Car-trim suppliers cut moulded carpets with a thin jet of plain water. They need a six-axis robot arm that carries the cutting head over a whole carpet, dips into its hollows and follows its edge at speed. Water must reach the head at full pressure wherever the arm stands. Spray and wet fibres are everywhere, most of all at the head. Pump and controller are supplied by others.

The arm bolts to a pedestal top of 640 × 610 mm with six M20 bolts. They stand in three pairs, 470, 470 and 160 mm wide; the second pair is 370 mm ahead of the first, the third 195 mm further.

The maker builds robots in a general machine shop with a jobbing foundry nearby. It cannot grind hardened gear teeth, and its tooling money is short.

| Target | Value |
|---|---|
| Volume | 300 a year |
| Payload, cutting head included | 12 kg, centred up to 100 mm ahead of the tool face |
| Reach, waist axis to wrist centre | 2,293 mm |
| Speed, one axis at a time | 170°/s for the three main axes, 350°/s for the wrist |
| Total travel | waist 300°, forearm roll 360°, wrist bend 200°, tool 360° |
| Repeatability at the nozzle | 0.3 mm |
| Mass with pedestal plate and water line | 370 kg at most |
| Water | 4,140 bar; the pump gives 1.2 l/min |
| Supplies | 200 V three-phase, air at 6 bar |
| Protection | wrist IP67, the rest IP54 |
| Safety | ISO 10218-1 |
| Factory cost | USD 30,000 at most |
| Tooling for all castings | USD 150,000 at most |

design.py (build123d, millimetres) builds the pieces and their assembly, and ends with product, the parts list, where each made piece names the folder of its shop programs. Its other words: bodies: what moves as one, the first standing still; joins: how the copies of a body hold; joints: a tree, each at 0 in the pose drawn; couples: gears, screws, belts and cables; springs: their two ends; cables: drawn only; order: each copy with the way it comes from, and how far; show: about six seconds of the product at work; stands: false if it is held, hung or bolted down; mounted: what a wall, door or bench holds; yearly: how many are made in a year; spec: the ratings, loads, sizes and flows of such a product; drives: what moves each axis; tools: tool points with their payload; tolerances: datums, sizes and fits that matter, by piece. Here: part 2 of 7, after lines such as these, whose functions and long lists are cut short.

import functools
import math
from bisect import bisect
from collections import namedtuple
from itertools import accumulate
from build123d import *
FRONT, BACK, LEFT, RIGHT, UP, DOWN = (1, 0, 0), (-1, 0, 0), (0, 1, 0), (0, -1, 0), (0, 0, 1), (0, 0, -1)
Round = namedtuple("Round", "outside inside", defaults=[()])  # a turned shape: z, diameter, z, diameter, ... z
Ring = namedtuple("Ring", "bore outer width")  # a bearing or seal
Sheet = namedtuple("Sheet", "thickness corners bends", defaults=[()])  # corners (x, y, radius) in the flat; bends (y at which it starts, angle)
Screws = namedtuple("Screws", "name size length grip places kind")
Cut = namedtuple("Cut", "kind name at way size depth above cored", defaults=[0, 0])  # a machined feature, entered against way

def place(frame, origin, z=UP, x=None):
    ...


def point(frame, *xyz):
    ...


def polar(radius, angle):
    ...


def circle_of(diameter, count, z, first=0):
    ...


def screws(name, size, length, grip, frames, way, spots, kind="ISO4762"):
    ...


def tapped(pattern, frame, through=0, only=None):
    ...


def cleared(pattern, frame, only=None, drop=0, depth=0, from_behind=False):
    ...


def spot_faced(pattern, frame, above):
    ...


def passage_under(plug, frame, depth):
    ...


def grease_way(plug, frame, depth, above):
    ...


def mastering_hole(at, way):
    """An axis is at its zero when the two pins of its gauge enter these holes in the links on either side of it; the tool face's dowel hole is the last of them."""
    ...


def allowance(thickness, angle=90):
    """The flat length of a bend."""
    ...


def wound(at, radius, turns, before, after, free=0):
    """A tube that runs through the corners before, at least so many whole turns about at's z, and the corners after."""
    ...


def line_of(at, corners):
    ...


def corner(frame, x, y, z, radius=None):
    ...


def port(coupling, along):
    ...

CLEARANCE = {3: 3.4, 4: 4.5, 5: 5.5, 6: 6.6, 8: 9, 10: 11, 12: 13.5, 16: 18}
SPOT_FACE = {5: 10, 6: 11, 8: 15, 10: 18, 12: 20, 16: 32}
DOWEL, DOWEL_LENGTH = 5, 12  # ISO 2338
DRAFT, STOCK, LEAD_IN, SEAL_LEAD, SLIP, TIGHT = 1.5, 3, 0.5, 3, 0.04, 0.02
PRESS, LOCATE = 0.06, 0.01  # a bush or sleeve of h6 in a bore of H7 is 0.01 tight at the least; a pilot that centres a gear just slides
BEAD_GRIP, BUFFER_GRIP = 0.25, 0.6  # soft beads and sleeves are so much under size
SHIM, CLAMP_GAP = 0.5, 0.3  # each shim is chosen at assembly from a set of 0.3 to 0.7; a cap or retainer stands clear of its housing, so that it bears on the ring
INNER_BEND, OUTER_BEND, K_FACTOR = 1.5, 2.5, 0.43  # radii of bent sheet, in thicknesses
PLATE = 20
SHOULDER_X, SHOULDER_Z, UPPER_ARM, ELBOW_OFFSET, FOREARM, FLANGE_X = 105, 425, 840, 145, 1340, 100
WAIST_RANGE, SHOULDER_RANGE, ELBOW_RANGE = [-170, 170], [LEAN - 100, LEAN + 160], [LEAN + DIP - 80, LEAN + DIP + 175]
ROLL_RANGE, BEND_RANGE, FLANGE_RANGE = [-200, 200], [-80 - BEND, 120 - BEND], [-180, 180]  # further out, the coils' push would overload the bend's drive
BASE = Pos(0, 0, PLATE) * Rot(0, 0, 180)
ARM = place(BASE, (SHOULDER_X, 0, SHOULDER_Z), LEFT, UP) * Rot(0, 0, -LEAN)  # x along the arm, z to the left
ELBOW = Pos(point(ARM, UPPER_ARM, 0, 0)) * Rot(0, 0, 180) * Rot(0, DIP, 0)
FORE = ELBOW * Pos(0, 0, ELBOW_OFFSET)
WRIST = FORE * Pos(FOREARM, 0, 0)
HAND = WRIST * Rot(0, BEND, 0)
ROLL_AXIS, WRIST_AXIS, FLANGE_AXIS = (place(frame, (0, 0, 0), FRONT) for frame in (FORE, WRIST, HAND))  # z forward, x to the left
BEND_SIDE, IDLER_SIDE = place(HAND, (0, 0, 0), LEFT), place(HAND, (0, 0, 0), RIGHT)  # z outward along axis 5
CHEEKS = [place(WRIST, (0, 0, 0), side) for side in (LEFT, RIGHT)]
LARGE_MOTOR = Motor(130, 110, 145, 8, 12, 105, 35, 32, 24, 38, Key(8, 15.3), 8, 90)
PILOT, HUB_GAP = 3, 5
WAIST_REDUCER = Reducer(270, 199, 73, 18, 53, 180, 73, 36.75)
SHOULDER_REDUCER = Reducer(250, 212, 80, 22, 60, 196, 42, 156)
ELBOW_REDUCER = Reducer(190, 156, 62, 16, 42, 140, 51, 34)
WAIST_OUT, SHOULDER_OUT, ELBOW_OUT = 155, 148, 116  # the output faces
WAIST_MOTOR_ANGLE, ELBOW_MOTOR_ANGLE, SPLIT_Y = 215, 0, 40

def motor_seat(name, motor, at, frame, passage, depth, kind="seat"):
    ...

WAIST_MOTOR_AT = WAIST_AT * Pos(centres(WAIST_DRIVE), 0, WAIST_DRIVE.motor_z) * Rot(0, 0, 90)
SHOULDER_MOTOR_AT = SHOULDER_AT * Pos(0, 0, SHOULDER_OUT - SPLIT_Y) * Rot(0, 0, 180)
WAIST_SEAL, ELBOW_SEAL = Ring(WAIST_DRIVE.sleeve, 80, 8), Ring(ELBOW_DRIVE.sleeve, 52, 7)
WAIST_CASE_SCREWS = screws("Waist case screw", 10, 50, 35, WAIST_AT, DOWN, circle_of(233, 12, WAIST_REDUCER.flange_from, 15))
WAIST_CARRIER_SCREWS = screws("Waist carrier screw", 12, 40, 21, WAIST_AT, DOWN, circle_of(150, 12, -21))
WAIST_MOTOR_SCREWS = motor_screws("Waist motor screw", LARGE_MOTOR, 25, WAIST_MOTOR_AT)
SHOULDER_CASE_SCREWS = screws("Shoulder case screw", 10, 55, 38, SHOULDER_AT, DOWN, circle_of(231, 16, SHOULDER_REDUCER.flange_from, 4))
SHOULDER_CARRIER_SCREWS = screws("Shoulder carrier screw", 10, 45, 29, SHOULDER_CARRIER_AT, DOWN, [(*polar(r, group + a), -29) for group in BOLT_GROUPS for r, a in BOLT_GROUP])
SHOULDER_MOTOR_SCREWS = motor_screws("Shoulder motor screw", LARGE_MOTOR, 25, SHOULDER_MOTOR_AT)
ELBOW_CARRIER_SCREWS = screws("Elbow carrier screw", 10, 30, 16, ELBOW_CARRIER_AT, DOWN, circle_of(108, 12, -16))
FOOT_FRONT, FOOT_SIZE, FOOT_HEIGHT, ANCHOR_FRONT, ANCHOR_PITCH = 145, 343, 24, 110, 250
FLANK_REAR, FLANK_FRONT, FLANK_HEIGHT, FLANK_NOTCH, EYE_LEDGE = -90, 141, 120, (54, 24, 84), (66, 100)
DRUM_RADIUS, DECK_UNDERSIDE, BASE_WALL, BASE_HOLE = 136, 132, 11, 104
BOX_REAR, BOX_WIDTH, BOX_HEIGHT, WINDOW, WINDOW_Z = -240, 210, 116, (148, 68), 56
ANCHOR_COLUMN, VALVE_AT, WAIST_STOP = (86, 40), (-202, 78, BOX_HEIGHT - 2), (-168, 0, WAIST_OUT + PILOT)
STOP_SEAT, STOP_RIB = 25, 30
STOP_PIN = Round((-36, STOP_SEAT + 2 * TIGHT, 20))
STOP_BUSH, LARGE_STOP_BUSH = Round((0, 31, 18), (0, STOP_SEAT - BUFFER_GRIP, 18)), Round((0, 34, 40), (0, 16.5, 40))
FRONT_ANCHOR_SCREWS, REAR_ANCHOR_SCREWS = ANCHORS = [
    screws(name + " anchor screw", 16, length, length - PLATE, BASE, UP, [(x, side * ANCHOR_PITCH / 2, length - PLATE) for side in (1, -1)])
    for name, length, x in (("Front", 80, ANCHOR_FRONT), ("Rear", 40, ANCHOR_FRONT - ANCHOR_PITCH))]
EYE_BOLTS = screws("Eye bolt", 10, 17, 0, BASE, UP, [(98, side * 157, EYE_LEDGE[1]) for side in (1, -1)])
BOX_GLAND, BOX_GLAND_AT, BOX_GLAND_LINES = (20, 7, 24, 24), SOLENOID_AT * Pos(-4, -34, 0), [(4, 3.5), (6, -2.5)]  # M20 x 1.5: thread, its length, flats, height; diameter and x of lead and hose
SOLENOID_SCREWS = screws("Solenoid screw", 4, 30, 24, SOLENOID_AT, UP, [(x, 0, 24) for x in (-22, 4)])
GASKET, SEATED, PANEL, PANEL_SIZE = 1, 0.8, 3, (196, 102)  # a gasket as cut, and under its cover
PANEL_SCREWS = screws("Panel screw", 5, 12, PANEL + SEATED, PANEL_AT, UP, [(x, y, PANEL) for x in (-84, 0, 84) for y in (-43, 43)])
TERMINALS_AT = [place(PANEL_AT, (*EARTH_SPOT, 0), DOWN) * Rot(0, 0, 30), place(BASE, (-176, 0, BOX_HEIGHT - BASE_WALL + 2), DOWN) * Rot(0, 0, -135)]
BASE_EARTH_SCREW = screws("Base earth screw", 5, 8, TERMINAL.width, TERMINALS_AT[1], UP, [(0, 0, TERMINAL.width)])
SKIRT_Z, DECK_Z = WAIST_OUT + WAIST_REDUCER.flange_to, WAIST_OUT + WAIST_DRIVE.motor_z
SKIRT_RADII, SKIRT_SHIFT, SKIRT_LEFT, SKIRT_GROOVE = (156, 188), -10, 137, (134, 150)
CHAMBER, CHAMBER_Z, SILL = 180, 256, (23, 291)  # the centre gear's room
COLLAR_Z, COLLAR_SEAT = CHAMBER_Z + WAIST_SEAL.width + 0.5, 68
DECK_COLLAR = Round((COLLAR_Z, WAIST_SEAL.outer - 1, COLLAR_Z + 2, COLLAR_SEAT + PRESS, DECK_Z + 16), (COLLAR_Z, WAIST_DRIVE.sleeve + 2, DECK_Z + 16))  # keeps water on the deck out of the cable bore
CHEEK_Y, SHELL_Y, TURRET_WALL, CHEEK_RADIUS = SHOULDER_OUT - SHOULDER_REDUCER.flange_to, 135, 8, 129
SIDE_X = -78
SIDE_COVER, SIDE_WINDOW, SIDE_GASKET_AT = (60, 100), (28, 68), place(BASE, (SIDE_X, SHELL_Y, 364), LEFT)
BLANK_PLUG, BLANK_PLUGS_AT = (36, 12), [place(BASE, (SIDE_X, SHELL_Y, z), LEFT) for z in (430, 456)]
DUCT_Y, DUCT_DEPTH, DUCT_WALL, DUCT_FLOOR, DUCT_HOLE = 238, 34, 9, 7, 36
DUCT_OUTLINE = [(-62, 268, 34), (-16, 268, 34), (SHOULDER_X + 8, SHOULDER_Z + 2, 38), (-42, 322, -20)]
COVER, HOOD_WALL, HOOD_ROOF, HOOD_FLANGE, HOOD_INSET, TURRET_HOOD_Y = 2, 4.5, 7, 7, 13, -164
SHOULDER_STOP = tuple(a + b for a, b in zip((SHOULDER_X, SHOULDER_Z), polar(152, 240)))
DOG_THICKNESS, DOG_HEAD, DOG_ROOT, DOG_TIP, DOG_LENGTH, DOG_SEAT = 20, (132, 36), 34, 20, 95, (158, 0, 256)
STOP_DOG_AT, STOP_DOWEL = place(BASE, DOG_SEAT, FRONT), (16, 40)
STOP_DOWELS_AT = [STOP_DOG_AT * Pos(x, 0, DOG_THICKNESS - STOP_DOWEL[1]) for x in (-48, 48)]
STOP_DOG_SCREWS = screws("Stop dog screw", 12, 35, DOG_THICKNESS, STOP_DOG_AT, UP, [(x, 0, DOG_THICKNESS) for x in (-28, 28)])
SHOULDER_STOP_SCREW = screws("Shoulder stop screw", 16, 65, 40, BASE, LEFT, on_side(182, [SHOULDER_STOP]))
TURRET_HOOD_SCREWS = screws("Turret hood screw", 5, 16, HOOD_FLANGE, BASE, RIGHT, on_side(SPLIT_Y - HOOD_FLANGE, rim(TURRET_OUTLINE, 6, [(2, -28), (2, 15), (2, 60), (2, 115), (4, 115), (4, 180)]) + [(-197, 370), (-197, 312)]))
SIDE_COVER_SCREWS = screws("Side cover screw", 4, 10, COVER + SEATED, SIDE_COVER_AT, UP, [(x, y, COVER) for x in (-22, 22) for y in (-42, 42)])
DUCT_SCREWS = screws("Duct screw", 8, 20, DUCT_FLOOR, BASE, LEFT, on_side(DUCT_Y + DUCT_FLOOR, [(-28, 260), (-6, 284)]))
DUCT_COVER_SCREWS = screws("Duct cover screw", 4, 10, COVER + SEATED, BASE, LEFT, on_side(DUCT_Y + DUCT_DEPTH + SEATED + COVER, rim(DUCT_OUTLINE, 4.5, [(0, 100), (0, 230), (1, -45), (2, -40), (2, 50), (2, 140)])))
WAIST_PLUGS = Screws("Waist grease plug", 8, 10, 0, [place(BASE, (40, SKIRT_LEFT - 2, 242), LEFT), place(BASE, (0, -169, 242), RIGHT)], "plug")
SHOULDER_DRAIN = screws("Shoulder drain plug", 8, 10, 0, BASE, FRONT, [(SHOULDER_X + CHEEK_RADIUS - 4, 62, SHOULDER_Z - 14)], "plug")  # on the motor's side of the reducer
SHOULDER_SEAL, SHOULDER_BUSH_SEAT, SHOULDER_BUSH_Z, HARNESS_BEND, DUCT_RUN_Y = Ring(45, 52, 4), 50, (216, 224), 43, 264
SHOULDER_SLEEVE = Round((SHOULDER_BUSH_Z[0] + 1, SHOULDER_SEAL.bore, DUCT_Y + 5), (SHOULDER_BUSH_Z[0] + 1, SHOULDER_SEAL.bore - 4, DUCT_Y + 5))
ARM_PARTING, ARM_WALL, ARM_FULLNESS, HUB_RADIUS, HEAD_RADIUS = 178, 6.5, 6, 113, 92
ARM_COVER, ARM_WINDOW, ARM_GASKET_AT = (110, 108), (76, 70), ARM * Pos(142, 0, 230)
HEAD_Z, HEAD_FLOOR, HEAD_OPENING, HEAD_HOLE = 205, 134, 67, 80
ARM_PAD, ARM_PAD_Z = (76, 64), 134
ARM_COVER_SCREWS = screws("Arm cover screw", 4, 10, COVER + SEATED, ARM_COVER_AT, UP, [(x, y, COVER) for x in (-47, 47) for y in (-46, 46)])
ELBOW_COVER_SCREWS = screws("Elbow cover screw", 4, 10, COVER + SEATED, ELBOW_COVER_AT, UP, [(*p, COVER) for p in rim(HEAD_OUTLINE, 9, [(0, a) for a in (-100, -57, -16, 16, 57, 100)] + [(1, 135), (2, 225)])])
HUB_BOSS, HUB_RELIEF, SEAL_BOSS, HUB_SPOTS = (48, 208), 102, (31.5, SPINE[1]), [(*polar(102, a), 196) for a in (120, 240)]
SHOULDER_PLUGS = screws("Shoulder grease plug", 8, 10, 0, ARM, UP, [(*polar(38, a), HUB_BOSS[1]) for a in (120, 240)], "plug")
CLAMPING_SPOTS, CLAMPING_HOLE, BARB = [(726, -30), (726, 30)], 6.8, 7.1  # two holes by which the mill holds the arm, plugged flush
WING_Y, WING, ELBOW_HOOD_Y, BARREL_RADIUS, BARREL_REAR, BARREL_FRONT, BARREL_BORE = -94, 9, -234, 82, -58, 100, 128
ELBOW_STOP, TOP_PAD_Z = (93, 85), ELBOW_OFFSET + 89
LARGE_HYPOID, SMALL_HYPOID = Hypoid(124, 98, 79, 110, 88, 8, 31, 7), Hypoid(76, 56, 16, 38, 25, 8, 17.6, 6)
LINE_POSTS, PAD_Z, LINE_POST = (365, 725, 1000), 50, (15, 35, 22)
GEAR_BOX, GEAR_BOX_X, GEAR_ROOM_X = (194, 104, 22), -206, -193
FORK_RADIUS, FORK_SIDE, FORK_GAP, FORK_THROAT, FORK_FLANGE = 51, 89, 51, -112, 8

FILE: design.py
PIVOT_BEARING, PIVOT_SEAL, BEVEL_SEAL, PIVOT_BOSS, PIVOT_Y, WHEEL_ROOM, SMALL_WHEEL = Ring(35, 47, 7), Ring(38, 48, 4), Ring(35, 48, 5), 50, 66, 79, (6.5, 14, 16)
RETAINER, RETAINER_CIRCLE = Ring(43, 66, 2), 57  # it clamps a pivot bearing against a shoulder of the same bore
HOUSING_RADIUS, HOUSING_REAR, HOUSING_FRONT, HOUSING_BOSS, HOUSING_CORE, HAND_PAD = 44, -35, 80, 62, 53, (58, 0, 52)
FLANGE_BEARING, FLANGE_SEAL, TAIL_SEAL, FLANGE_BEARING_X = Ring(60, 76, 8), Ring(65, 75, 8), Ring(50, 60, 7), 70
TRUNNION = Round((PIVOT_BOSS - PILOT, SMALL_HYPOID.bore - SLIP, PIVOT_BOSS, PIVOT_SEAL.bore, PIVOT_Y - PIVOT_BEARING.width, PIVOT_BEARING.bore + TIGHT, PIVOT_Y, SMALL_HYPOID.bore - SLIP, PIVOT_Y + PILOT))
BEVEL_MODULE, BEVEL_PINION_TEETH, BEVEL_RING_TEETH, BEVEL_FACE, BEVEL_BACKLASH, BEVEL_BEARING_Y, BEVEL_SEAL_Y = 2.5, 17, 27, 7, 0.02, 36.5, 44
# A shim between the bevel pinion and its trunnion sets the mesh of axis 6, and takes up what the teeth have grown in hardening
BEVEL_PINION = Round((26.7, 45, 35.5, 38, BEVEL_BEARING_Y, PIVOT_BEARING.bore + TIGHT, PIVOT_BOSS - SHIM), (PIVOT_BOSS - PILOT - 1, SMALL_HYPOID.bore, PIVOT_BOSS - SHIM))
BEVEL_RING = Round((15.8, 69, 26, 64, FLANGE_BEARING_X), (15.8, TAIL_SEAL.bore, FLANGE_BEARING_X))
TOOL_RECESS, TOOL_CIRCLE = 50, 57
TOOL_FLANGE = Round((HOUSING_REAR, TAIL_SEAL.bore - SLIP, 40, TAIL_SEAL.bore + 0.07, FLANGE_BEARING_X, FLANGE_BEARING.bore + TIGHT, FLANGE_BEARING_X + FLANGE_BEARING.width, FLANGE_SEAL.bore, FLANGE_X), (HOUSING_REAR, 44, FLANGE_X - 5, TOOL_RECESS, FLANGE_X))
CROSS_PIN, CROSS_PIN_X = (DOWEL, 10), 55  # two pins through bevel ring and tool flange back the press fit, in torque and in pull; retaining compound holds and seals them
CROSS_PINS_AT = [place(FLANGE_AXIS, (way[0] * TOOL_FLANGE.inside[1] / 2, 0, CROSS_PIN_X), way) for way in (FRONT, BACK)]
NOSE_CAP = Round((HOUSING_FRONT - 2, FLANGE_BEARING.outer - SLIP, HOUSING_FRONT + CLAMP_GAP, 2 * HOUSING_RADIUS, 93), (HOUSING_FRONT - 2, 71, 84, FLANGE_SEAL.outer, 93))
TOOL_DOWEL, TOOL_DOWEL_AT = (4, 10), FLANGE_AXIS * Pos(0, TOOL_CIRCLE / 2, FLANGE_X - 5) * Rot(0, 0, 90)
# Six screws and two spring pins run through each small wheel, its shim and its trunnion; the pins carry the torque
PIVOT_SIDES, WHEEL_SPOTS = [BEND_SIDE, IDLER_SIDE], circle_of(SMALL_HYPOID.circle, SMALL_HYPOID.count, PIVOT_Y + SMALL_WHEEL[1], 22.5)
WHEEL_GRIP = PIVOT_Y + SMALL_WHEEL[1] - PIVOT_BOSS
BEND_WHEEL_SCREWS, IDLER_WHEEL_SCREWS = (screws(name + " wheel screw", 5, 40, grip, at, UP, WHEEL_SPOTS[1:4] + WHEEL_SPOTS[5:])
                                         for name, grip, at in (("Bend", WHEEL_GRIP, BEND_SIDE), ("Idler", WHEEL_GRIP + SHIM, IDLER_SIDE)))
BEND_PINS, IDLER_PINS = ([at * Pos(spot) for spot in WHEEL_SPOTS[::4]] for at in PIVOT_SIDES)
RETAINER_SCREWS = screws("Bearing retainer screw", 4, 8, RETAINER.width + CLAMP_GAP, CHEEKS, UP, circle_of(RETAINER_CIRCLE, 4, PIVOT_Y + RETAINER.width, 15), "ISO7380")
FORK_PLUGS = screws("Fork grease plug", 8, 10, 0, WRIST, UP, [(-28, side * 77, FORK_RADIUS - 1) for side in (1, -1)], "plug")
NECK_PLUGS = screws("Neck grease plug", 8, 10, 0, WRIST, BACK, [(GEAR_BOX_X + 2, side * 82, -side * 18) for side in (1, -1)], "plug")
HAND_PLUGS = Screws("Hand grease plug", 8, 10, 0, [place(HAND, (-14, 0, way[2] * (HOUSING_RADIUS - 2)), way) for way in (UP, DOWN)], "plug")
NOSE_SCREWS = screws("Nose cap screw", 3, 20, 13, FLANGE_AXIS, UP, circle_of(82, 8, 93, 22.5))
WRIST_COVER_OUTLINE = [(0, 0, FORK_RADIUS - 1), (-148, 36, 10), (-148, -36, 10)]
WRIST_GASKETS_AT = [at * Pos(0, 0, FORK_SIDE) for at in CHEEKS]
WRIST_COVERS_AT = [at * Pos(0, 0, SEATED) for at in WRIST_GASKETS_AT]
GUARD, GUARD_SPOTS = 4, [(x, y) for x in (-148, -112) for y in (-35, 35)]
WRIST_COVER_SCREWS = screws("Wrist cover screw", 4, 10, COVER + SEATED, WRIST_COVERS_AT, UP, [(*polar(45, a), COVER) for a in (-105, -35, 35, 105)] + [(-60, y, COVER) for y in (-43, 43)], "ISO7380")
COVER_TAIL_SCREWS = screws("Cover tail screw", 4, 10, COVER + SEATED, WRIST_COVERS_AT[1], UP, [(*p, COVER) for p in GUARD_SPOTS], "ISO7380")
GUARD_SCREWS = screws("Wrist guard screw", 4, 12, GUARD + COVER + SEATED, WRIST_COVERS_AT[0], UP, [(*p, GUARD + COVER) for p in GUARD_SPOTS])

# ---------------------------------------------------------------- Water kit

TUBE, TUBE_WALL, TUBE_BEND = 6.35, 2.1, 32  # 1/4 inch high-pressure tube, and the least radius that it may be bent to
# Each joint is the standard 1/4 inch cone-and-thread port F250C: a 9/16-18 UNF gland pushes on a collar, which is screwed on the tube's 1/4-28 UNF left-hand thread, and so drives the tube's cone into its seat
TUBE_CONE, CONE_TIP, TUBE_THREAD, TUBE_PITCH, SEAT_CONE, GLAND_THREAD, GLAND_PITCH, GLAND_FLATS, WEEP = 59, 3.2, 14.3, 0.907, 60, 14.29, 1.411, 16, 1.5
CONE_LENGTH = (TUBE - CONE_TIP) / 2 / math.tan(math.radians(TUBE_CONE / 2))
PORT, PORT_FLOOR, GLAND = 6, 7, (9, 22, 30)  # from the coupling's middle: the tube's tip, the port's floor, and the gland's nose, hexagon and end
COLLAR = Round((10, 9.5, 19.5), (10, TUBE, 19.5))
COUPLING, COUPLING_AXIS, COUPLING_HOLES = (36, 34, 20), 10, (-12, 12)
PORT_DEPTH = COUPLING[0] / 2 - PORT
CORNER, CORNER_PORT = 6, (-12, 6, COUPLING_AXIS)  # the sixth coupling is a corner block, which the roll coil enters from the left; where that port starts
BRACKET, POST, POST_WIDTH, POST_FOOT, POST_HEIGHT, POST_RADIUS, POST_ANGLES, GUIDE = 5, 6, 50, 50, 160, 300, (57, 123, 212, 303), 10
POST_HOLE_X, INLET_ANGLE, INLET_HEIGHT, SPLICE_ANGLE = (-15, 15), 160, 90, 117  # the inlet stands clear of the plugs behind the base
ELBOW_COUPLING_X, ROLL_COIL_X, BEND_COIL_Y, FLANGE_COIL_X, FLANGE_LEG_Y = 76, 170, (FORK_SIDE + 23, FORK_SIDE + 82), (135, 232), 78
WAIST_COIL_RADIUS, WAIST_COIL_Z, JOINT_COIL_RADIUS, JOINT_COIL_LENGTH = 365, (165, 187, 238), 75, 55
# Each guide is a comb that carries every turn of the waist coil on a rung of its own. Slots in the posts let the four follow the coil's rise
GUIDE_FLOORS, TIER, RUNG, HEEL, GUIDE_REACH, GUIDE_SPINE, GUIDE_SCREW_DROP = (178.5, 183, 165, 171), 24, 8, (6, 6), 162, (16, 88), 36
POSTS_AT = [BASE * Rot(0, 0, a) * Pos(POST_RADIUS, 0, 0) for a in POST_ANGLES] + [BASE * Rot(0, 0, INLET_ANGLE) * Pos(WAIST_COIL_RADIUS + 3, 0, 0)]
COMBS_AT = [at * Pos(0, 0, floor) for at, floor in zip(POSTS_AT, GUIDE_FLOORS)]
GUIDES_AT = [place(at, (0, GUIDE, 0), RIGHT) for at in COMBS_AT]
POST_SCREWS = screws("Post screw", 6, 25, POST, POSTS_AT, UP, [(x, -38, POST) for x in POST_HOLE_X])
GUIDE_SCREWS = screws("Guide screw", 5, 25, GUIDE + POST, COMBS_AT, LEFT, [(x, GUIDE, -GUIDE_SCREW_DROP) for x in POST_HOLE_X])
SHOULDER_BRACKET_AT, ELBOW_BRACKET_AT = place(BASE, (SHOULDER_X, TURRET_HOOD_Y, SHOULDER_Z), RIGHT), place(ELBOW, (0, ELBOW_HOOD_Y, 0), RIGHT)
HUB_LENGTH, COIL_RING = 72, Ring(86, 176, COVER)
COIL_HUB = Round((0, 106, HUB_LENGTH), (0, 80, HUB_LENGTH))
COIL_HUBS_AT = [at * Pos(0, 0, BRACKET) for at in (SHOULDER_BRACKET_AT, ELBOW_BRACKET_AT)]
SHOULDER_RING_SCREWS, ELBOW_RING_SCREWS = (screws(name, 5, 85, HUB_LENGTH + COVER + BRACKET, at, UP, circle_of(96, 3, HUB_LENGTH + COVER, 30))
                                           for name, at in zip(("Shoulder ring screw", "Elbow ring screw"), COIL_HUBS_AT))
SHOULDER_BRACKET_SCREWS = screws("Shoulder bracket screw", 5, 12, BRACKET, SHOULDER_BRACKET_AT, UP, [(x, -102, BRACKET) for x in (-70, 30)])
ELBOW_BRACKET_SCREWS = screws("Elbow bracket screw", 5, 12, BRACKET, ELBOW, UP, [(10, y, TOP_PAD_Z + BRACKET) for y in (-70, -20)])
GUARD_AT, GUARD_STEP = place(WRIST, (0, FORK_SIDE + SEATED + COVER, 0), LEFT, UP), (-98, 85)
BAND, BAND_WALL, BAND_GAP, BAND_EAR, BANDS_X = 15, 6, 0.5, (56, 8), (915, LINE_POSTS[2])
BANDS_AT = [place(FORE, (x, 0, 0), FRONT) * Rot(0, 0, turn) for x in BANDS_X for turn in (0, 180)]
BAND_SCREWS = screws("Band screw", 5, 16, BAND_EAR[1] + BAND_GAP, BANDS_AT, LEFT, [(50, BAND_EAR[1], 0)])
ARM_LINE_Z = TURRET_HOOD_Y - BRACKET - JOINT_COIL_LENGTH
POST_SHOE, POST_SHOE_AT = Round((0, 60, 20), (0, SPOT_FACE[12], 13, CLEARANCE[12], 20)), place(ARM, (UPPER_ARM / 2, 0, ARM_PAD_Z), DOWN)
ARM_POST = (35, ARM_PAD_Z - ARM_LINE_Z - POST_SHOE.outside[-1])
ARM_POST_AT = POST_SHOE_AT * Pos(0, 0, POST_SHOE.outside[-1]) * Rot(0, 0, math.degrees(math.asin(2 * JOINT_COIL_RADIUS / UPPER_ARM)))
SHOE_SCREWS = screws("Post shoe screw", 6, 30, POST_SHOE.outside[-1], POST_SHOE_AT, UP, circle_of(48, 4, POST_SHOE.outside[-1], 45))
ARM_POST_SCREW = screws("Arm post screw", 12, 25, POST_SHOE.inside[-1] - POST_SHOE.inside[2], POST_SHOE_AT, DOWN, [(0, 0, POST_SHOE.inside[2])])
INLET = place(POSTS_AT[4], (0, 0, INLET_HEIGHT), LEFT, UP)
# The waist's three turns take two lengths of tube, and only the second flexes. They are joined close beside a guide, whose rung carries the next turn 6 above the joint
SPLICE = BASE * Rot(0, 0, SPLICE_ANGLE) * Pos(WAIST_COIL_RADIUS, 0, WAIST_COIL_Z[1] - COUPLING_AXIS) * Rot(0, 0, 90)
SPLICE_BRACKET_AT = place(POSTS_AT[1], (0, -POST, INLET_HEIGHT), RIGHT)
SPLICE_BRACKET_SCREWS = screws("Splice bracket screw", 4, 12, POST, SPLICE_BRACKET_AT, UP, [(x, 0, POST) for x in COUPLING_HOLES])
TURRET_LINE_RUN, TURRET_LINE_FALL = 120, 6  # the line falls, so that its corner has room for the tube's least radius
TURRET_IN = SHOULDER_BRACKET_AT * Pos(-TURRET_LINE_RUN, -129, BRACKET) * Rot(0, 0, -TURRET_LINE_FALL)
TURRET_OUT = SHOULDER_BRACKET_AT * Pos(JOINT_COIL_RADIUS, -73, BRACKET) * Rot(0, 0, 90)
ARM_COUPLING, ELBOW_COUPLING = ARM_POST_AT * Pos(0, 0, ARM_POST[1]), ELBOW_BRACKET_AT * Pos(ELBOW_COUPLING_X, JOINT_COIL_RADIUS, BRACKET)
LINE_COUPLINGS = [FORE * Pos(x, 0, PAD_Z + LINE_POST[2]) for x in LINE_POSTS]
HAND_COUPLING = place(HAND, HAND_PAD, UP, RIGHT)
COUPLINGS = [INLET, TURRET_IN, TURRET_OUT, ARM_COUPLING, ELBOW_COUPLING, *LINE_COUPLINGS, HAND_COUPLING, SPLICE]
COUPLING_SPOTS = [(0, y, COUPLING[2]) for y in COUPLING_HOLES]
INLET_SCREWS, TURRET_COUPLING_SCREWS, ARM_COUPLING_SCREWS, ELBOW_COUPLING_SCREWS, HAND_COUPLING_SCREWS, SPLICE_SCREWS = (
    screws(name + " coupling screw", 4, length, COUPLING[2], at, UP, COUPLING_SPOTS)
    for name, length, at in (("Inlet", 25, INLET), ("Turret", 25, [TURRET_IN, TURRET_OUT]), ("Arm", 30, ARM_COUPLING), ("Elbow", 25, ELBOW_COUPLING), ("Wrist", 30, HAND_COUPLING), ("Splice", 25, SPLICE)))
LINE_SCREWS, BAND_LINE_SCREWS = (screws(name + " post screw", 4, 50, COUPLING[2] + LINE_POST[2], at, UP, COUPLING_SPOTS) for name, at in (("Line", LINE_COUPLINGS[:2]), ("Band", LINE_COUPLINGS[2])))
BEAD, TURRET_BEAD, ARM_BEAD, FOREARM_BEADS = Ring(TUBE - BEAD_GRIP, 16, 14), 125, 60, (455, 605, 825, 1050)  # rubber buffer beads on the straight runs
LINE_RING, LINE_Z = Ring(TUBE - BEAD_GRIP, 22, 10), PAD_Z + LINE_POST[2] + COUPLING_AXIS
LINE_RING_AT = place(FORE, (480, 0, LINE_Z), FRONT)
BEADS_AT = [*[place(at, (x, 0, COUPLING_AXIS), FRONT) for at, x in ((TURRET_IN, TURRET_BEAD), (ARM_COUPLING, ARM_BEAD))], *[place(FORE, (x, 0, LINE_Z), FRONT) for x in FOREARM_BEADS],
            place(ARM_COUPLING, (-ARM_BEAD, 0, COUPLING_AXIS), FRONT)]

# The cutting head
ADAPTER_X, STEM, STEM_END, VALVE_X, NOZZLE_ANGLE, VALVE_BODY, INLET_Z, NOZZLE_TIP = 110, (12, 32), 335, 315, 67, (36, 26, 40), -10, 140
HEAD_ADAPTER = Round((FLANGE_X - 4, TOOL_RECESS - SLIP, FLANGE_X, 68, ADAPTER_X))
VALVE_FRAME = HAND * Pos(VALVE_X, -(STEM[0] + VALVE_BODY[1]) / 2, 0) * Rot(0, 90 + NOZZLE_ANGLE, 0)  # z along the jet, x toward the inlet
NOZZLE_THREAD, NOZZLE_PITCH, NOZZLE_THREAD_LENGTH, NOZZLE_BORE, NOZZLE_SEAT, NOZZLE_START, NOZZLE_END, NUT_FLATS = 12, 1, 22, 3, 5, 1, 129.5, 16
# Like a tube port, each end of the nozzle tube is a 59 degree cone in a 60 degree seat, with a weep hole behind it. 30 N m on the nut give 12 kN, against the water's 6.6 kN on the cone's tip
NOZZLE_CONE_TIP, NUT_FLOOR, NUT_MOUTH = 4.5, NOZZLE_TIP - 6, 110
NOZZLE_CONE = (NOZZLE_THREAD - NOZZLE_CONE_TIP) / 2 / math.tan(math.radians(TUBE_CONE / 2))
NOZZLE_NUT = Round((NUT_MOUTH, 18, NOZZLE_TIP), (NUT_MOUTH, NOZZLE_THREAD - NOZZLE_PITCH, NUT_FLOOR, 4, NOZZLE_TIP))
ORIFICE = Round((NUT_FLOOR - 7, 10.9, NUT_FLOOR), (NUT_FLOOR - 7, 0.18, NUT_FLOOR - 2, 2, NUT_FLOOR))
NUT_WEEP = Cut("drill", "Weep hole", (0, NOZZLE_NUT.outside[1] / 2, ORIFICE.outside[0] - 1), LEFT, WEEP, 3.5)
ADAPTER_SCREWS = screws("Adapter screw", 4, 16, ADAPTER_X - FLANGE_X, FLANGE_AXIS, UP, circle_of(TOOL_CIRCLE, 8, ADAPTER_X, 22.5))
STEM_SCREWS = screws("Stem screw", 6, 25, 14, FLANGE_AXIS, DOWN, [(0, y, FLANGE_X - 4) for y in (-10, 10)])
VALVE_SCREWS = screws("Valve screw", 5, 35, VALVE_BODY[1], VALVE_FRAME, RIGHT, [(x, -VALVE_BODY[1] / 2, 1) for x in (-11, 11)])
VALVE_PORT = place(VALVE_FRAME, (10, 0, INLET_Z), FRONT)
PORTS = [place(at, CORNER_PORT, LEFT) if (k, way) == (CORNER, BACK) else place(at, (0, 0, COUPLING_AXIS), way)
         for k, at in enumerate(COUPLINGS, 1) for way in (BACK, FRONT)] + [VALVE_PORT]  # z points out; the first takes the pump's line

# Each coil is bent so that it is slack in the middle of its joint's range; at the limits it is strained by 0.26% at most, and yields at 0.36%.
# Moves that repeat stay under 300 MPa within 125 degrees of roll and 160 of flange each way; beyond these the two coils are wear parts
FEED_COIL = wound(BASE * Pos(0, 0, WAIST_COIL_Z[0]), WAIST_COIL_RADIUS, 0, [port(INLET, PORT), port(INLET, WAIST_COIL_Z[0] - INLET_HEIGHT)], [port(SPLICE, -48), port(SPLICE, -PORT)])
WAIST_COIL = wound(BASE * Pos(0, 0, WAIST_COIL_Z[1]), WAIST_COIL_RADIUS, 2, [port(SPLICE, PORT), port(SPLICE, 48)],
                   [corner(BASE, -WAIST_COIL_RADIUS, TURRET_HOOD_Y - BRACKET - COUPLING_AXIS, WAIST_COIL_Z[2], 150), port(TURRET_IN, -70), port(TURRET_IN, -PORT)])
TURRET_LINE = line_of(TURRET_IN, [port(TURRET_IN, PORT), port(TURRET_IN, (TURRET_LINE_RUN + JOINT_COIL_RADIUS) / math.cos(math.radians(TURRET_LINE_FALL))), port(TURRET_OUT, -PORT)])
SHOULDER_COIL = wound(COIL_HUBS_AT[0] * Pos(0, 0, COUPLING_AXIS), JOINT_COIL_RADIUS, 7, [port(TURRET_OUT, PORT)], [port(ARM_COUPLING, -PORT)], -sum(SHOULDER_RANGE) / 2)
ELBOW_COIL = wound(COIL_HUBS_AT[1] * Pos(0, 0, COUPLING_AXIS + JOINT_COIL_LENGTH) * Rot(180, 0, 0), JOINT_COIL_RADIUS, 6,
                   [port(ARM_COUPLING, PORT), port(ARM_COUPLING, 145), corner(ARM_COUPLING, 300, 0, COUPLING_AXIS + TURRET_HOOD_Y - ELBOW_HOOD_Y)], [port(ELBOW_COUPLING, -PORT)], -sum(ELBOW_RANGE) / 2)
ROLL_COIL = wound(ROLL_AXIS * Pos(0, 0, ROLL_COIL_X), 84, 8, [port(ELBOW_COUPLING, PORT), port(ELBOW_COUPLING, ROLL_COIL_X - ELBOW_COUPLING_X)],
                  [corner(place(LINE_COUPLINGS[0], CORNER_PORT, LEFT), 0, 0, z) for z in (66, PORT)])
REAR_LINE, FRONT_LINE = (line_of(a, [port(a, PORT), port(b, -PORT)]) for a, b in zip(LINE_COUPLINGS, LINE_COUPLINGS[1:]))
# The bend coil is fed at its outer end and winds inward, so the leg that turns with the hand never meets the plane of the leg that stays with the forearm.
# It stands so far off the cover that the turning leg clears the fork at the end of the range
BEND_COIL = wound(CHEEKS[0] * Pos(0, 0, BEND_COIL_Y[1]), 66, 8, [port(LINE_COUPLINGS[2], PORT), port(LINE_COUPLINGS[2], 78), corner(WRIST, -150, BEND_COIL_Y[1], 70)],
                  [port(HAND_COUPLING, -BEND_COIL_Y[0]), port(HAND_COUPLING, -PORT)], sum(BEND_RANGE) / 2)
FLANGE_COIL = wound(FLANGE_AXIS * Pos(0, 0, FLANGE_COIL_X[0]) * Rot(180, 0, 0), 66, 13,
                    [port(HAND_COUPLING, PORT), port(HAND_COUPLING, FLANGE_LEG_Y), corner(HAND, FLANGE_COIL_X[0], -FLANGE_LEG_Y, HAND_PAD[2] + COUPLING_AXIS)],
                    [corner(HAND, FLANGE_COIL_X[1], 83, -53), corner(VALVE_PORT, 0, 0, 70), corner(VALVE_PORT, 0, 0, PORT)])

# ---------------------------------------------------------------- Harness; a line is (diameter, x, y) in its bush

# The waist's bush turns with the turret, so the bundle twists along the sleeve and a loop in the base; the elbow's only guides.
# From the turret's bush to the junction nothing grips the trunk, so the twist of shoulder and elbow, 130 degrees each way for each, spreads over 1.5 m
POWER_LINE, SIGNAL_LINE, AIR_LINE = TRUNK_LINES = [(14, -1, 0), (8, 10.5, 0), (6, -11.5, 0)]
MAIN_LEAD, ELBOW_LEAD, WRIST_LEAD, BUSH_LENGTH, LOOSE_BUNDLE = 12, 9, 7, 15, [(31, 0, 0)]
WAIST_LINES = [(MAIN_LEAD, -14, -6), (6, -1, -2), (MAIN_LEAD, 13, -6), (6, 0, -18)] + [(d, x, 12) for d, x, _ in TRUNK_LINES]
WAIST_BUSH_Z, BUSH_SQUEEZE = DECK_COLLAR.inside[-1] - BUSH_LENGTH, 0.4
WAIST_BUSH_AT, TURRET_BUSH_AT = BASE * Pos(0, 0, WAIST_BUSH_Z), place(BASE, (DUCT_OUTLINE[0][0], 172, DUCT_OUTLINE[0][1]), LEFT)
DUCT_END_AT, ARM_SLACK = place(BASE, (SHOULDER_X, 0, SHOULDER_Z), LEFT) * Rot(0, 0, 130), [(160, 0), (300, 28), (480, -28), (660, 20)]  # x runs back down the duct; the trunk snakes along the arm
ELBOW_BUSH_AT = ARM * Pos(UPPER_ARM, 0, 91) * Rot(0, 0, -90)

# ---------------------------------------------------------------- Flats of the sheet pieces


def oblong(width, height, radius):
    return [(x * width / 2, y * height / 2, radius) for x, y in ((-1, -1), (1, -1), (1, 1), (-1, 1))]


MOUNTING_PLATE = Sheet(PLATE, [(-410, -305, 15), (230, -305, 15), (230, 305, 15), (-410, 305, 15)])
CONNECTOR_PANEL, PANEL_GASKET = Sheet(PANEL, oblong(*PANEL_SIZE, 6)), Sheet(GASKET, oblong(*PANEL_SIZE, 6))
JUNCTION_PLATE = Sheet(PANEL, [(-25, -57, 6), (25, -57, 6), (25, 103, 6), (-25, 103, 6)])
SIDE_COVER_SHEET, ARM_COVER_SHEET = Sheet(COVER, oblong(*SIDE_COVER, 8)), Sheet(COVER, oblong(*ARM_COVER, 8))
SIDE_GASKET, ARM_GASKET = Sheet(GASKET, oblong(*SIDE_COVER, 8)), Sheet(GASKET, oblong(*ARM_COVER, 8))
DOG_FLANK = [(DOG_TIP / 2, -DOG_LENGTH, 3), (DOG_TIP / 2, DOG_TIP - DOG_LENGTH, 40), (DOG_ROOT / 2, -DOG_HEAD[1] / 2, 10), (DOG_HEAD[0] / 2, -DOG_HEAD[1] / 2, 12), (DOG_HEAD[0] / 2, DOG_HEAD[1] / 2, 12)]
STOP_DOG = Sheet(DOG_THICKNESS, DOG_FLANK + [(-x, y, r) for x, y, r in DOG_FLANK[::-1]])
POST_END = POST_HEIGHT - 2 * OUTER_BEND * POST + allowance(POST)
COIL_POST = Sheet(POST, [(-POST_WIDTH / 2, -POST_FOOT, 4), (POST_WIDTH / 2, -POST_FOOT, 4), (POST_WIDTH / 2, POST_END, 4), (-POST_WIDTH / 2, POST_END, 4)], [(-OUTER_BEND * POST, 90)])
SPLICE_FOLD = WAIST_COIL_Z[1] - COUPLING_AXIS - INLET_HEIGHT - OUTER_BEND * POST

SPLICE_END = SPLICE_FOLD + allowance(POST) + 38
SPLICE_BRACKET = Sheet(POST, [(-22, -11, 4), (28, -11, 10), (84, 34, 10), (84, SPLICE_END, 4), (42, SPLICE_END, 4), (42, 42, 6), (2, 11, 6), (-22, 11, 4)], [(SPLICE_FOLD, 90)])


def rung(top):
    """Along a rung's top from the spine to its heel, and back underneath."""
    return [(GUIDE_REACH, top, 3), (0, top, 3), (0, top + HEEL[1], 2), (-HEEL[0], top + HEEL[1], 2), (-HEEL[0], top - RUNG, 3), (GUIDE_REACH, top - RUNG, 3)]


# Over the waist's range the coil's radius goes from 304 to 457, between the heels and the spine
GUIDE_BACK, GUIDE_HOOK = GUIDE_REACH + GUIDE_SPINE[0], GUIDE_REACH - 12
COIL_GUIDE = Sheet(GUIDE, [(-POST_WIDTH / 2, -50, 4), (POST_WIDTH / 2, -50, 4), (POST_WIDTH / 2, -20, 10), (GUIDE_BACK, -20, 8), (GUIDE_BACK, GUIDE_SPINE[1], 6), (GUIDE_HOOK, GUIDE_SPINE[1], 3),
                           (GUIDE_HOOK, GUIDE_SPINE[1] - RUNG, 3), (GUIDE_REACH, GUIDE_SPINE[1] - RUNG, 3), *rung(2 * TIER), *rung(TIER), (GUIDE_REACH, 0, 3), (-POST_WIDTH / 2, 0, 4)])
SHOULDER_BRACKET = Sheet(BRACKET, [(-172, -150, 4), (62, -150, 10), (94, -112, 10), (94, 290, 8), (-84, 290, 8), (-84, -110, 4), (-172, -110, 4)], [(114, -90)])
ELBOW_FOLD = TOP_PAD_Z - INNER_BEND * BRACKET
BRACKET_END = 60  # behind the coil; the bent bracket fits the tumbler
ELBOW_BRACKET = Sheet(BRACKET, [(-66, -BRACKET_END, 50), (62, -BRACKET_END, 50), (62, 56, 3), (96, 56, 4), (96, 94, 4), (75, 94, 6), (75, ELBOW_FOLD + 140, 10), (150, ELBOW_FOLD + 200, 10),
                                (150, ELBOW_FOLD + 270, 10), (-66, ELBOW_FOLD + 270, 10)], [(ELBOW_FOLD, -90)])
GUARD_FOLD = GUARD_STEP[0] + allowance(GUARD) + GUARD_STEP[1] - (INNER_BEND + OUTER_BEND) * GUARD
GUARD_SHIFT = GUARD_FOLD + allowance(GUARD) - GUARD_STEP[0] - (INNER_BEND + OUTER_BEND) * GUARD
WRIST_GUARD = Sheet(GUARD, [(-46, -158, 4), (46, -158, 4), (46, -102, 4), (25, -102, 2), (25, GUARD_SHIFT - 76, 5), (100, GUARD_SHIFT + 4, 5), (-55, GUARD_SHIFT + 80, 5), (-46, GUARD_SHIFT - 76, 5)],
                    [(GUARD_STEP[0], 90), (GUARD_FOLD, -90)])

# ---------------------------------------------------------------- Machined features
# skim: an open face; face: a face that walls bound; seat: an H7 bore with a lead-in; step: an H7 bore behind another; bore: a clear room; groove: an undercut

CLAMPING_HOLES = [Cut("drill", "Clamping hole", (x, side * 152, 0), DOWN, 8, FOOT_HEIGHT + 1) for x in (-112, -178) for side in (1, -1)]  # by these the mill holds the base
ANCHOR_TOPS = list(zip(ANCHORS, (EYE_LEDGE[1], FOOT_HEIGHT)))
ANCHOR_HOLES = [cut for pattern, top in ANCHOR_TOPS for cut in cleared(pattern, BASE, from_behind=True, depth=top)]
ANCHOR_SPOTS = [cut for pattern, top in ANCHOR_TOPS for cut in spot_faced(pattern, BASE, top - pattern.grip + 1)]
ARM_PASSAGES = [*passage_under(SHOULDER_PLUGS, ARM, 58), *[Cut("drill", "Clamping hole", (*spot, 208), UP, CLAMPING_HOLE, 90) for spot in CLAMPING_SPOTS]]
BOX_GLAND_HOLE = Cut("tap", "Box gland", (BASE.inverse() * BOX_GLAND_AT).position, UP, BOX_GLAND[0], BASE_WALL + 2)
BASE_CUTS = [
    Cut("skim", "Foot", ((FOOT_FRONT + BOX_REAR) / 2, 0, 0), DOWN, (FOOT_FRONT - BOX_REAR + 20, FOOT_SIZE + 10), 0, STOCK),
    *spot_faced(WAIST_CARRIER_SCREWS, BASE, STOCK),
    Cut("skim", "Deck", (0, 0, WAIST_OUT + PILOT), UP, (2 * DRUM_RADIUS + 12, 2 * DRUM_RADIUS), 0, STOCK),
    Cut("seat", "Carrier pilot", (0, 0, WAIST_OUT + PILOT), UP, WAIST_REDUCER.carrier, PILOT, 0, BASE_HOLE - 8),
    Cut("face", "Stop post", WAIST_STOP, UP, (2 * STOP_RIB + 12, 2 * STOP_RIB + 12), 0, STOCK), Cut("seat", "Stop pin", WAIST_STOP, UP, STOP_SEAT, -STOP_PIN.outside[0]),
    Cut("face", "Valve pad", VALVE_AT, UP, (90, 70), 0, STOCK),
    *cleared(WAIST_CARRIER_SCREWS, BASE, from_behind=True),
    *ANCHOR_HOLES, *CLAMPING_HOLES, Cut("spot", "Earth terminal", (BASE.inverse() * TERMINALS_AT[1]).position, DOWN, SPOT_FACE[16], 0, STOCK + 1), *tapped(BASE_EARTH_SCREW, BASE),
    *tapped(EYE_BOLTS, BASE), *tapped(SOLENOID_SCREWS, BASE, BASE_WALL),
    Cut("spot", "Box gland", BOX_GLAND_HOLE.at, UP, SPOT_FACE[16], 0, STOCK), BOX_GLAND_HOLE,
    Cut("skim", "Panel face", (BOX_REAR, 0, BOX_HEIGHT / 2), BACK, (BOX_WIDTH + 10, BOX_HEIGHT + 10), 0, 2 * STOCK),
    Cut("window", "Panel window", (BOX_REAR, 0, WINDOW_Z), BACK, (*WINDOW, 8), BASE_WALL + 4),
    *tapped(PANEL_SCREWS, BASE, BASE_WALL + 3)]
BASE_HOLES = [mastering_hole((0, DRUM_RADIUS - 3.5, 145), LEFT)]
TURRET_CUTS = [
    Cut("skim", "Reducer face", (0, -10, SKIRT_Z), DOWN, (340, 320), 0, 8),
    Cut("seat", "Waist reducer pilot", (0, 0, SKIRT_Z), DOWN, WAIST_REDUCER.body, WAIST_REDUCER.length - WAIST_REDUCER.flange_to + 1, 0, CHAMBER),
    Cut("seat", "Sleeve seal", (0, 0, CHAMBER_Z), DOWN, WAIST_SEAL.outer, DECK_COLLAR.outside[2] - CHAMBER_Z, 1),
    Cut("step", "Deck collar", (0, 0, CHAMBER_Z), DOWN, COLLAR_SEAT, SILL[1] - CHAMBER_Z + 1),
    *tapped(WAIST_CASE_SCREWS, BASE),
    Cut("face", "Deck", (SKIRT_SHIFT, SILL[0] - 1 - 110, DECK_Z), UP, (410, 220), 0, 8),
    *motor_seat("Waist motor", LARGE_MOTOR, WAIST_MOTOR_AT, BASE, 58, LARGE_MOTOR.shaft_length + 2),
    *tapped(WAIST_MOTOR_SCREWS, BASE, DECK_Z - CHAMBER_Z),
    Cut("face", "Hood face", (15, SPLIT_Y, SILL[1] + 0.5 + 140), RIGHT, (470, 280), 0, STOCK),
    *motor_seat("Shoulder motor", LARGE_MOTOR, SHOULDER_MOTOR_AT, BASE, 48, 32),
    *tapped(SHOULDER_MOTOR_SCREWS, BASE), *tapped(TURRET_HOOD_SCREWS, BASE),
    Cut("face", "Cheek", (SHOULDER_X, CHEEK_Y, SHOULDER_Z), LEFT, 2 * CHEEK_RADIUS + 2, 0, STOCK, SHOULDER_REDUCER.body - 10),
    Cut("seat", "Shoulder reducer pilot", (SHOULDER_X, CHEEK_Y, SHOULDER_Z), LEFT, SHOULDER_REDUCER.body, SHOULDER_REDUCER.length - SHOULDER_REDUCER.flange_to + 1, 0, SHOULDER_REDUCER.body - 20),
    Cut("face", "Side cover", (SIDE_X, SHELL_Y, 412), LEFT, (90, 204), 0, STOCK),
    Cut("window", "Side window", (BASE.inverse() * SIDE_GASKET_AT).position, LEFT, (*SIDE_WINDOW, 8), TURRET_WALL + 2),
    *[Cut("window", "Spare cable port", (BASE.inverse() * at).position, LEFT, (*BLANK_PLUG, 5.5), TURRET_WALL + 2) for at in BLANK_PLUGS_AT],
    *tapped(SHOULDER_CASE_SCREWS, BASE), *tapped(SIDE_COVER_SCREWS, BASE, TURRET_WALL),
    Cut("skim", "Duct seat", (-41, DUCT_Y, 271), LEFT, (116, 80), 0, STOCK),
    *tapped(DUCT_SCREWS, BASE),
    Cut("face", "Stop boss", (SHOULDER_STOP[0], 142, SHOULDER_STOP[1]), LEFT, LARGE_STOP_BUSH.outside[1] + 3, 0, STOCK), *tapped(SHOULDER_STOP_SCREW, BASE),
    *grease_way(WAIST_PLUGS, BASE, 82, 2 * STOCK + 1), mastering_hole((0, SKIRT_LEFT, 222), LEFT),
    Cut("face", "Stop dog seat", Vector(DOG_SEAT) - (0, 0, 14), FRONT, (224, 92), 0, 22), *tapped(STOP_DOG_SCREWS, BASE),
    *[Cut("ream", "Stop dowel", point(BASE.inverse() * at, 0, 0, STOP_DOWEL[1] - DOG_THICKNESS), FRONT, STOP_DOWEL[0], STOP_DOWEL[1] - DOG_THICKNESS + 0.5) for at in STOP_DOWELS_AT],
    *grease_way(SHOULDER_DRAIN, BASE, 36, 2 * STOCK)]
TURRET_HOOD_CUTS = [
    Cut("skim", "Flange", (15, SPLIT_Y, 415), LEFT, (450, 290), 0, STOCK), *cleared(TURRET_HOOD_SCREWS, BASE, from_behind=True),
    *tapped(SHOULDER_RING_SCREWS, BASE, HOOD_ROOF), *tapped(SHOULDER_BRACKET_SCREWS, BASE, HOOD_ROOF)]
DUCT_CUTS = [
    Cut("skim", "Seat", (28, DUCT_Y, 350), RIGHT, (256, 240), 0, STOCK), Cut("skim", "Cover face", (28, DUCT_Y + DUCT_DEPTH, 350), LEFT, (256, 240), 0, STOCK),
    *[Cut("bore", "Cable way", (x, DUCT_Y, z), RIGHT, d, DUCT_FLOOR + 1) for x, z, d in ((*DUCT_OUTLINE[0][:2], DUCT_HOLE), (SHOULDER_X, SHOULDER_Z, SHOULDER_SLEEVE.inside[1]))],
    Cut("seat", "Sleeve pilot", (SHOULDER_X, DUCT_Y, SHOULDER_Z), RIGHT, SHOULDER_SEAL.bore - PRESS, SHOULDER_SLEEVE.outside[-1] - DUCT_Y),
    *cleared(DUCT_SCREWS, BASE, from_behind=True), *tapped(DUCT_COVER_SCREWS, BASE)]
ARM_CUTS = [
    Cut("face", "Hub face", (0, 0, SHOULDER_OUT - PILOT), DOWN, 216, 0, STOCK, HUB_RELIEF - 2),
    Cut("seat", "Shoulder carrier pilot", (0, 0, SHOULDER_OUT - PILOT), DOWN, SHOULDER_REDUCER.carrier, PILOT, 0, HUB_RELIEF - 2),
    Cut("face", "Head face", (UPPER_ARM, 0, ELBOW_OUT - PILOT), DOWN, 160, 0, STOCK, HEAD_HOLE - 6),
    Cut("seat", "Elbow carrier pilot", (UPPER_ARM, 0, ELBOW_OUT - PILOT), DOWN, ELBOW_REDUCER.carrier, PILOT, 0, HEAD_HOLE - 6),
    Cut("face", "Line pad", (UPPER_ARM / 2, 0, ARM_PAD_Z), DOWN, (ARM_PAD[0] + 6, ARM_PAD[1] + 6), 0, STOCK),
    *tapped(SHOE_SCREWS, ARM, 2 * ARM_WALL),
    *cleared(SHOULDER_CARRIER_SCREWS, ARM, from_behind=True), *cleared(ELBOW_CARRIER_SCREWS, ARM, from_behind=True),
    Cut("skim", "Lower cover face", (ARM.inverse() * ARM_GASKET_AT).position, UP, (120, 120), 0, STOCK),
    Cut("face", "Elbow cover face", (UPPER_ARM + 5, 0, HEAD_Z), UP, (176, 180), 0, STOCK),
    *spot_faced(SHOULDER_CARRIER_SCREWS, ARM, STOCK), *spot_faced(ELBOW_CARRIER_SCREWS, ARM, STOCK),
    Cut("seat", "Sleeve seal", (0, 0, SEAL_BOSS[1]), UP, SHOULDER_SEAL.outer, SHOULDER_SEAL.width + 1, 1), Cut("step", "Sleeve bush", (0, 0, SEAL_BOSS[1]), UP, SHOULDER_BUSH_SEAT, SEAL_BOSS[1] - SHOULDER_BUSH_Z[0]),
    *[cut for spot in HUB_SPOTS for cut in (Cut("spot", "Mastering hole", spot, UP, SPOT_FACE[5], 0, 2 * STOCK), mastering_hole(spot, UP))], mastering_hole((772, 38, HEAD_Z), UP)._replace(depth=2 * ARM_WALL),
    *tapped(ARM_COVER_SCREWS, ARM), *tapped(ELBOW_COVER_SCREWS, ARM)]
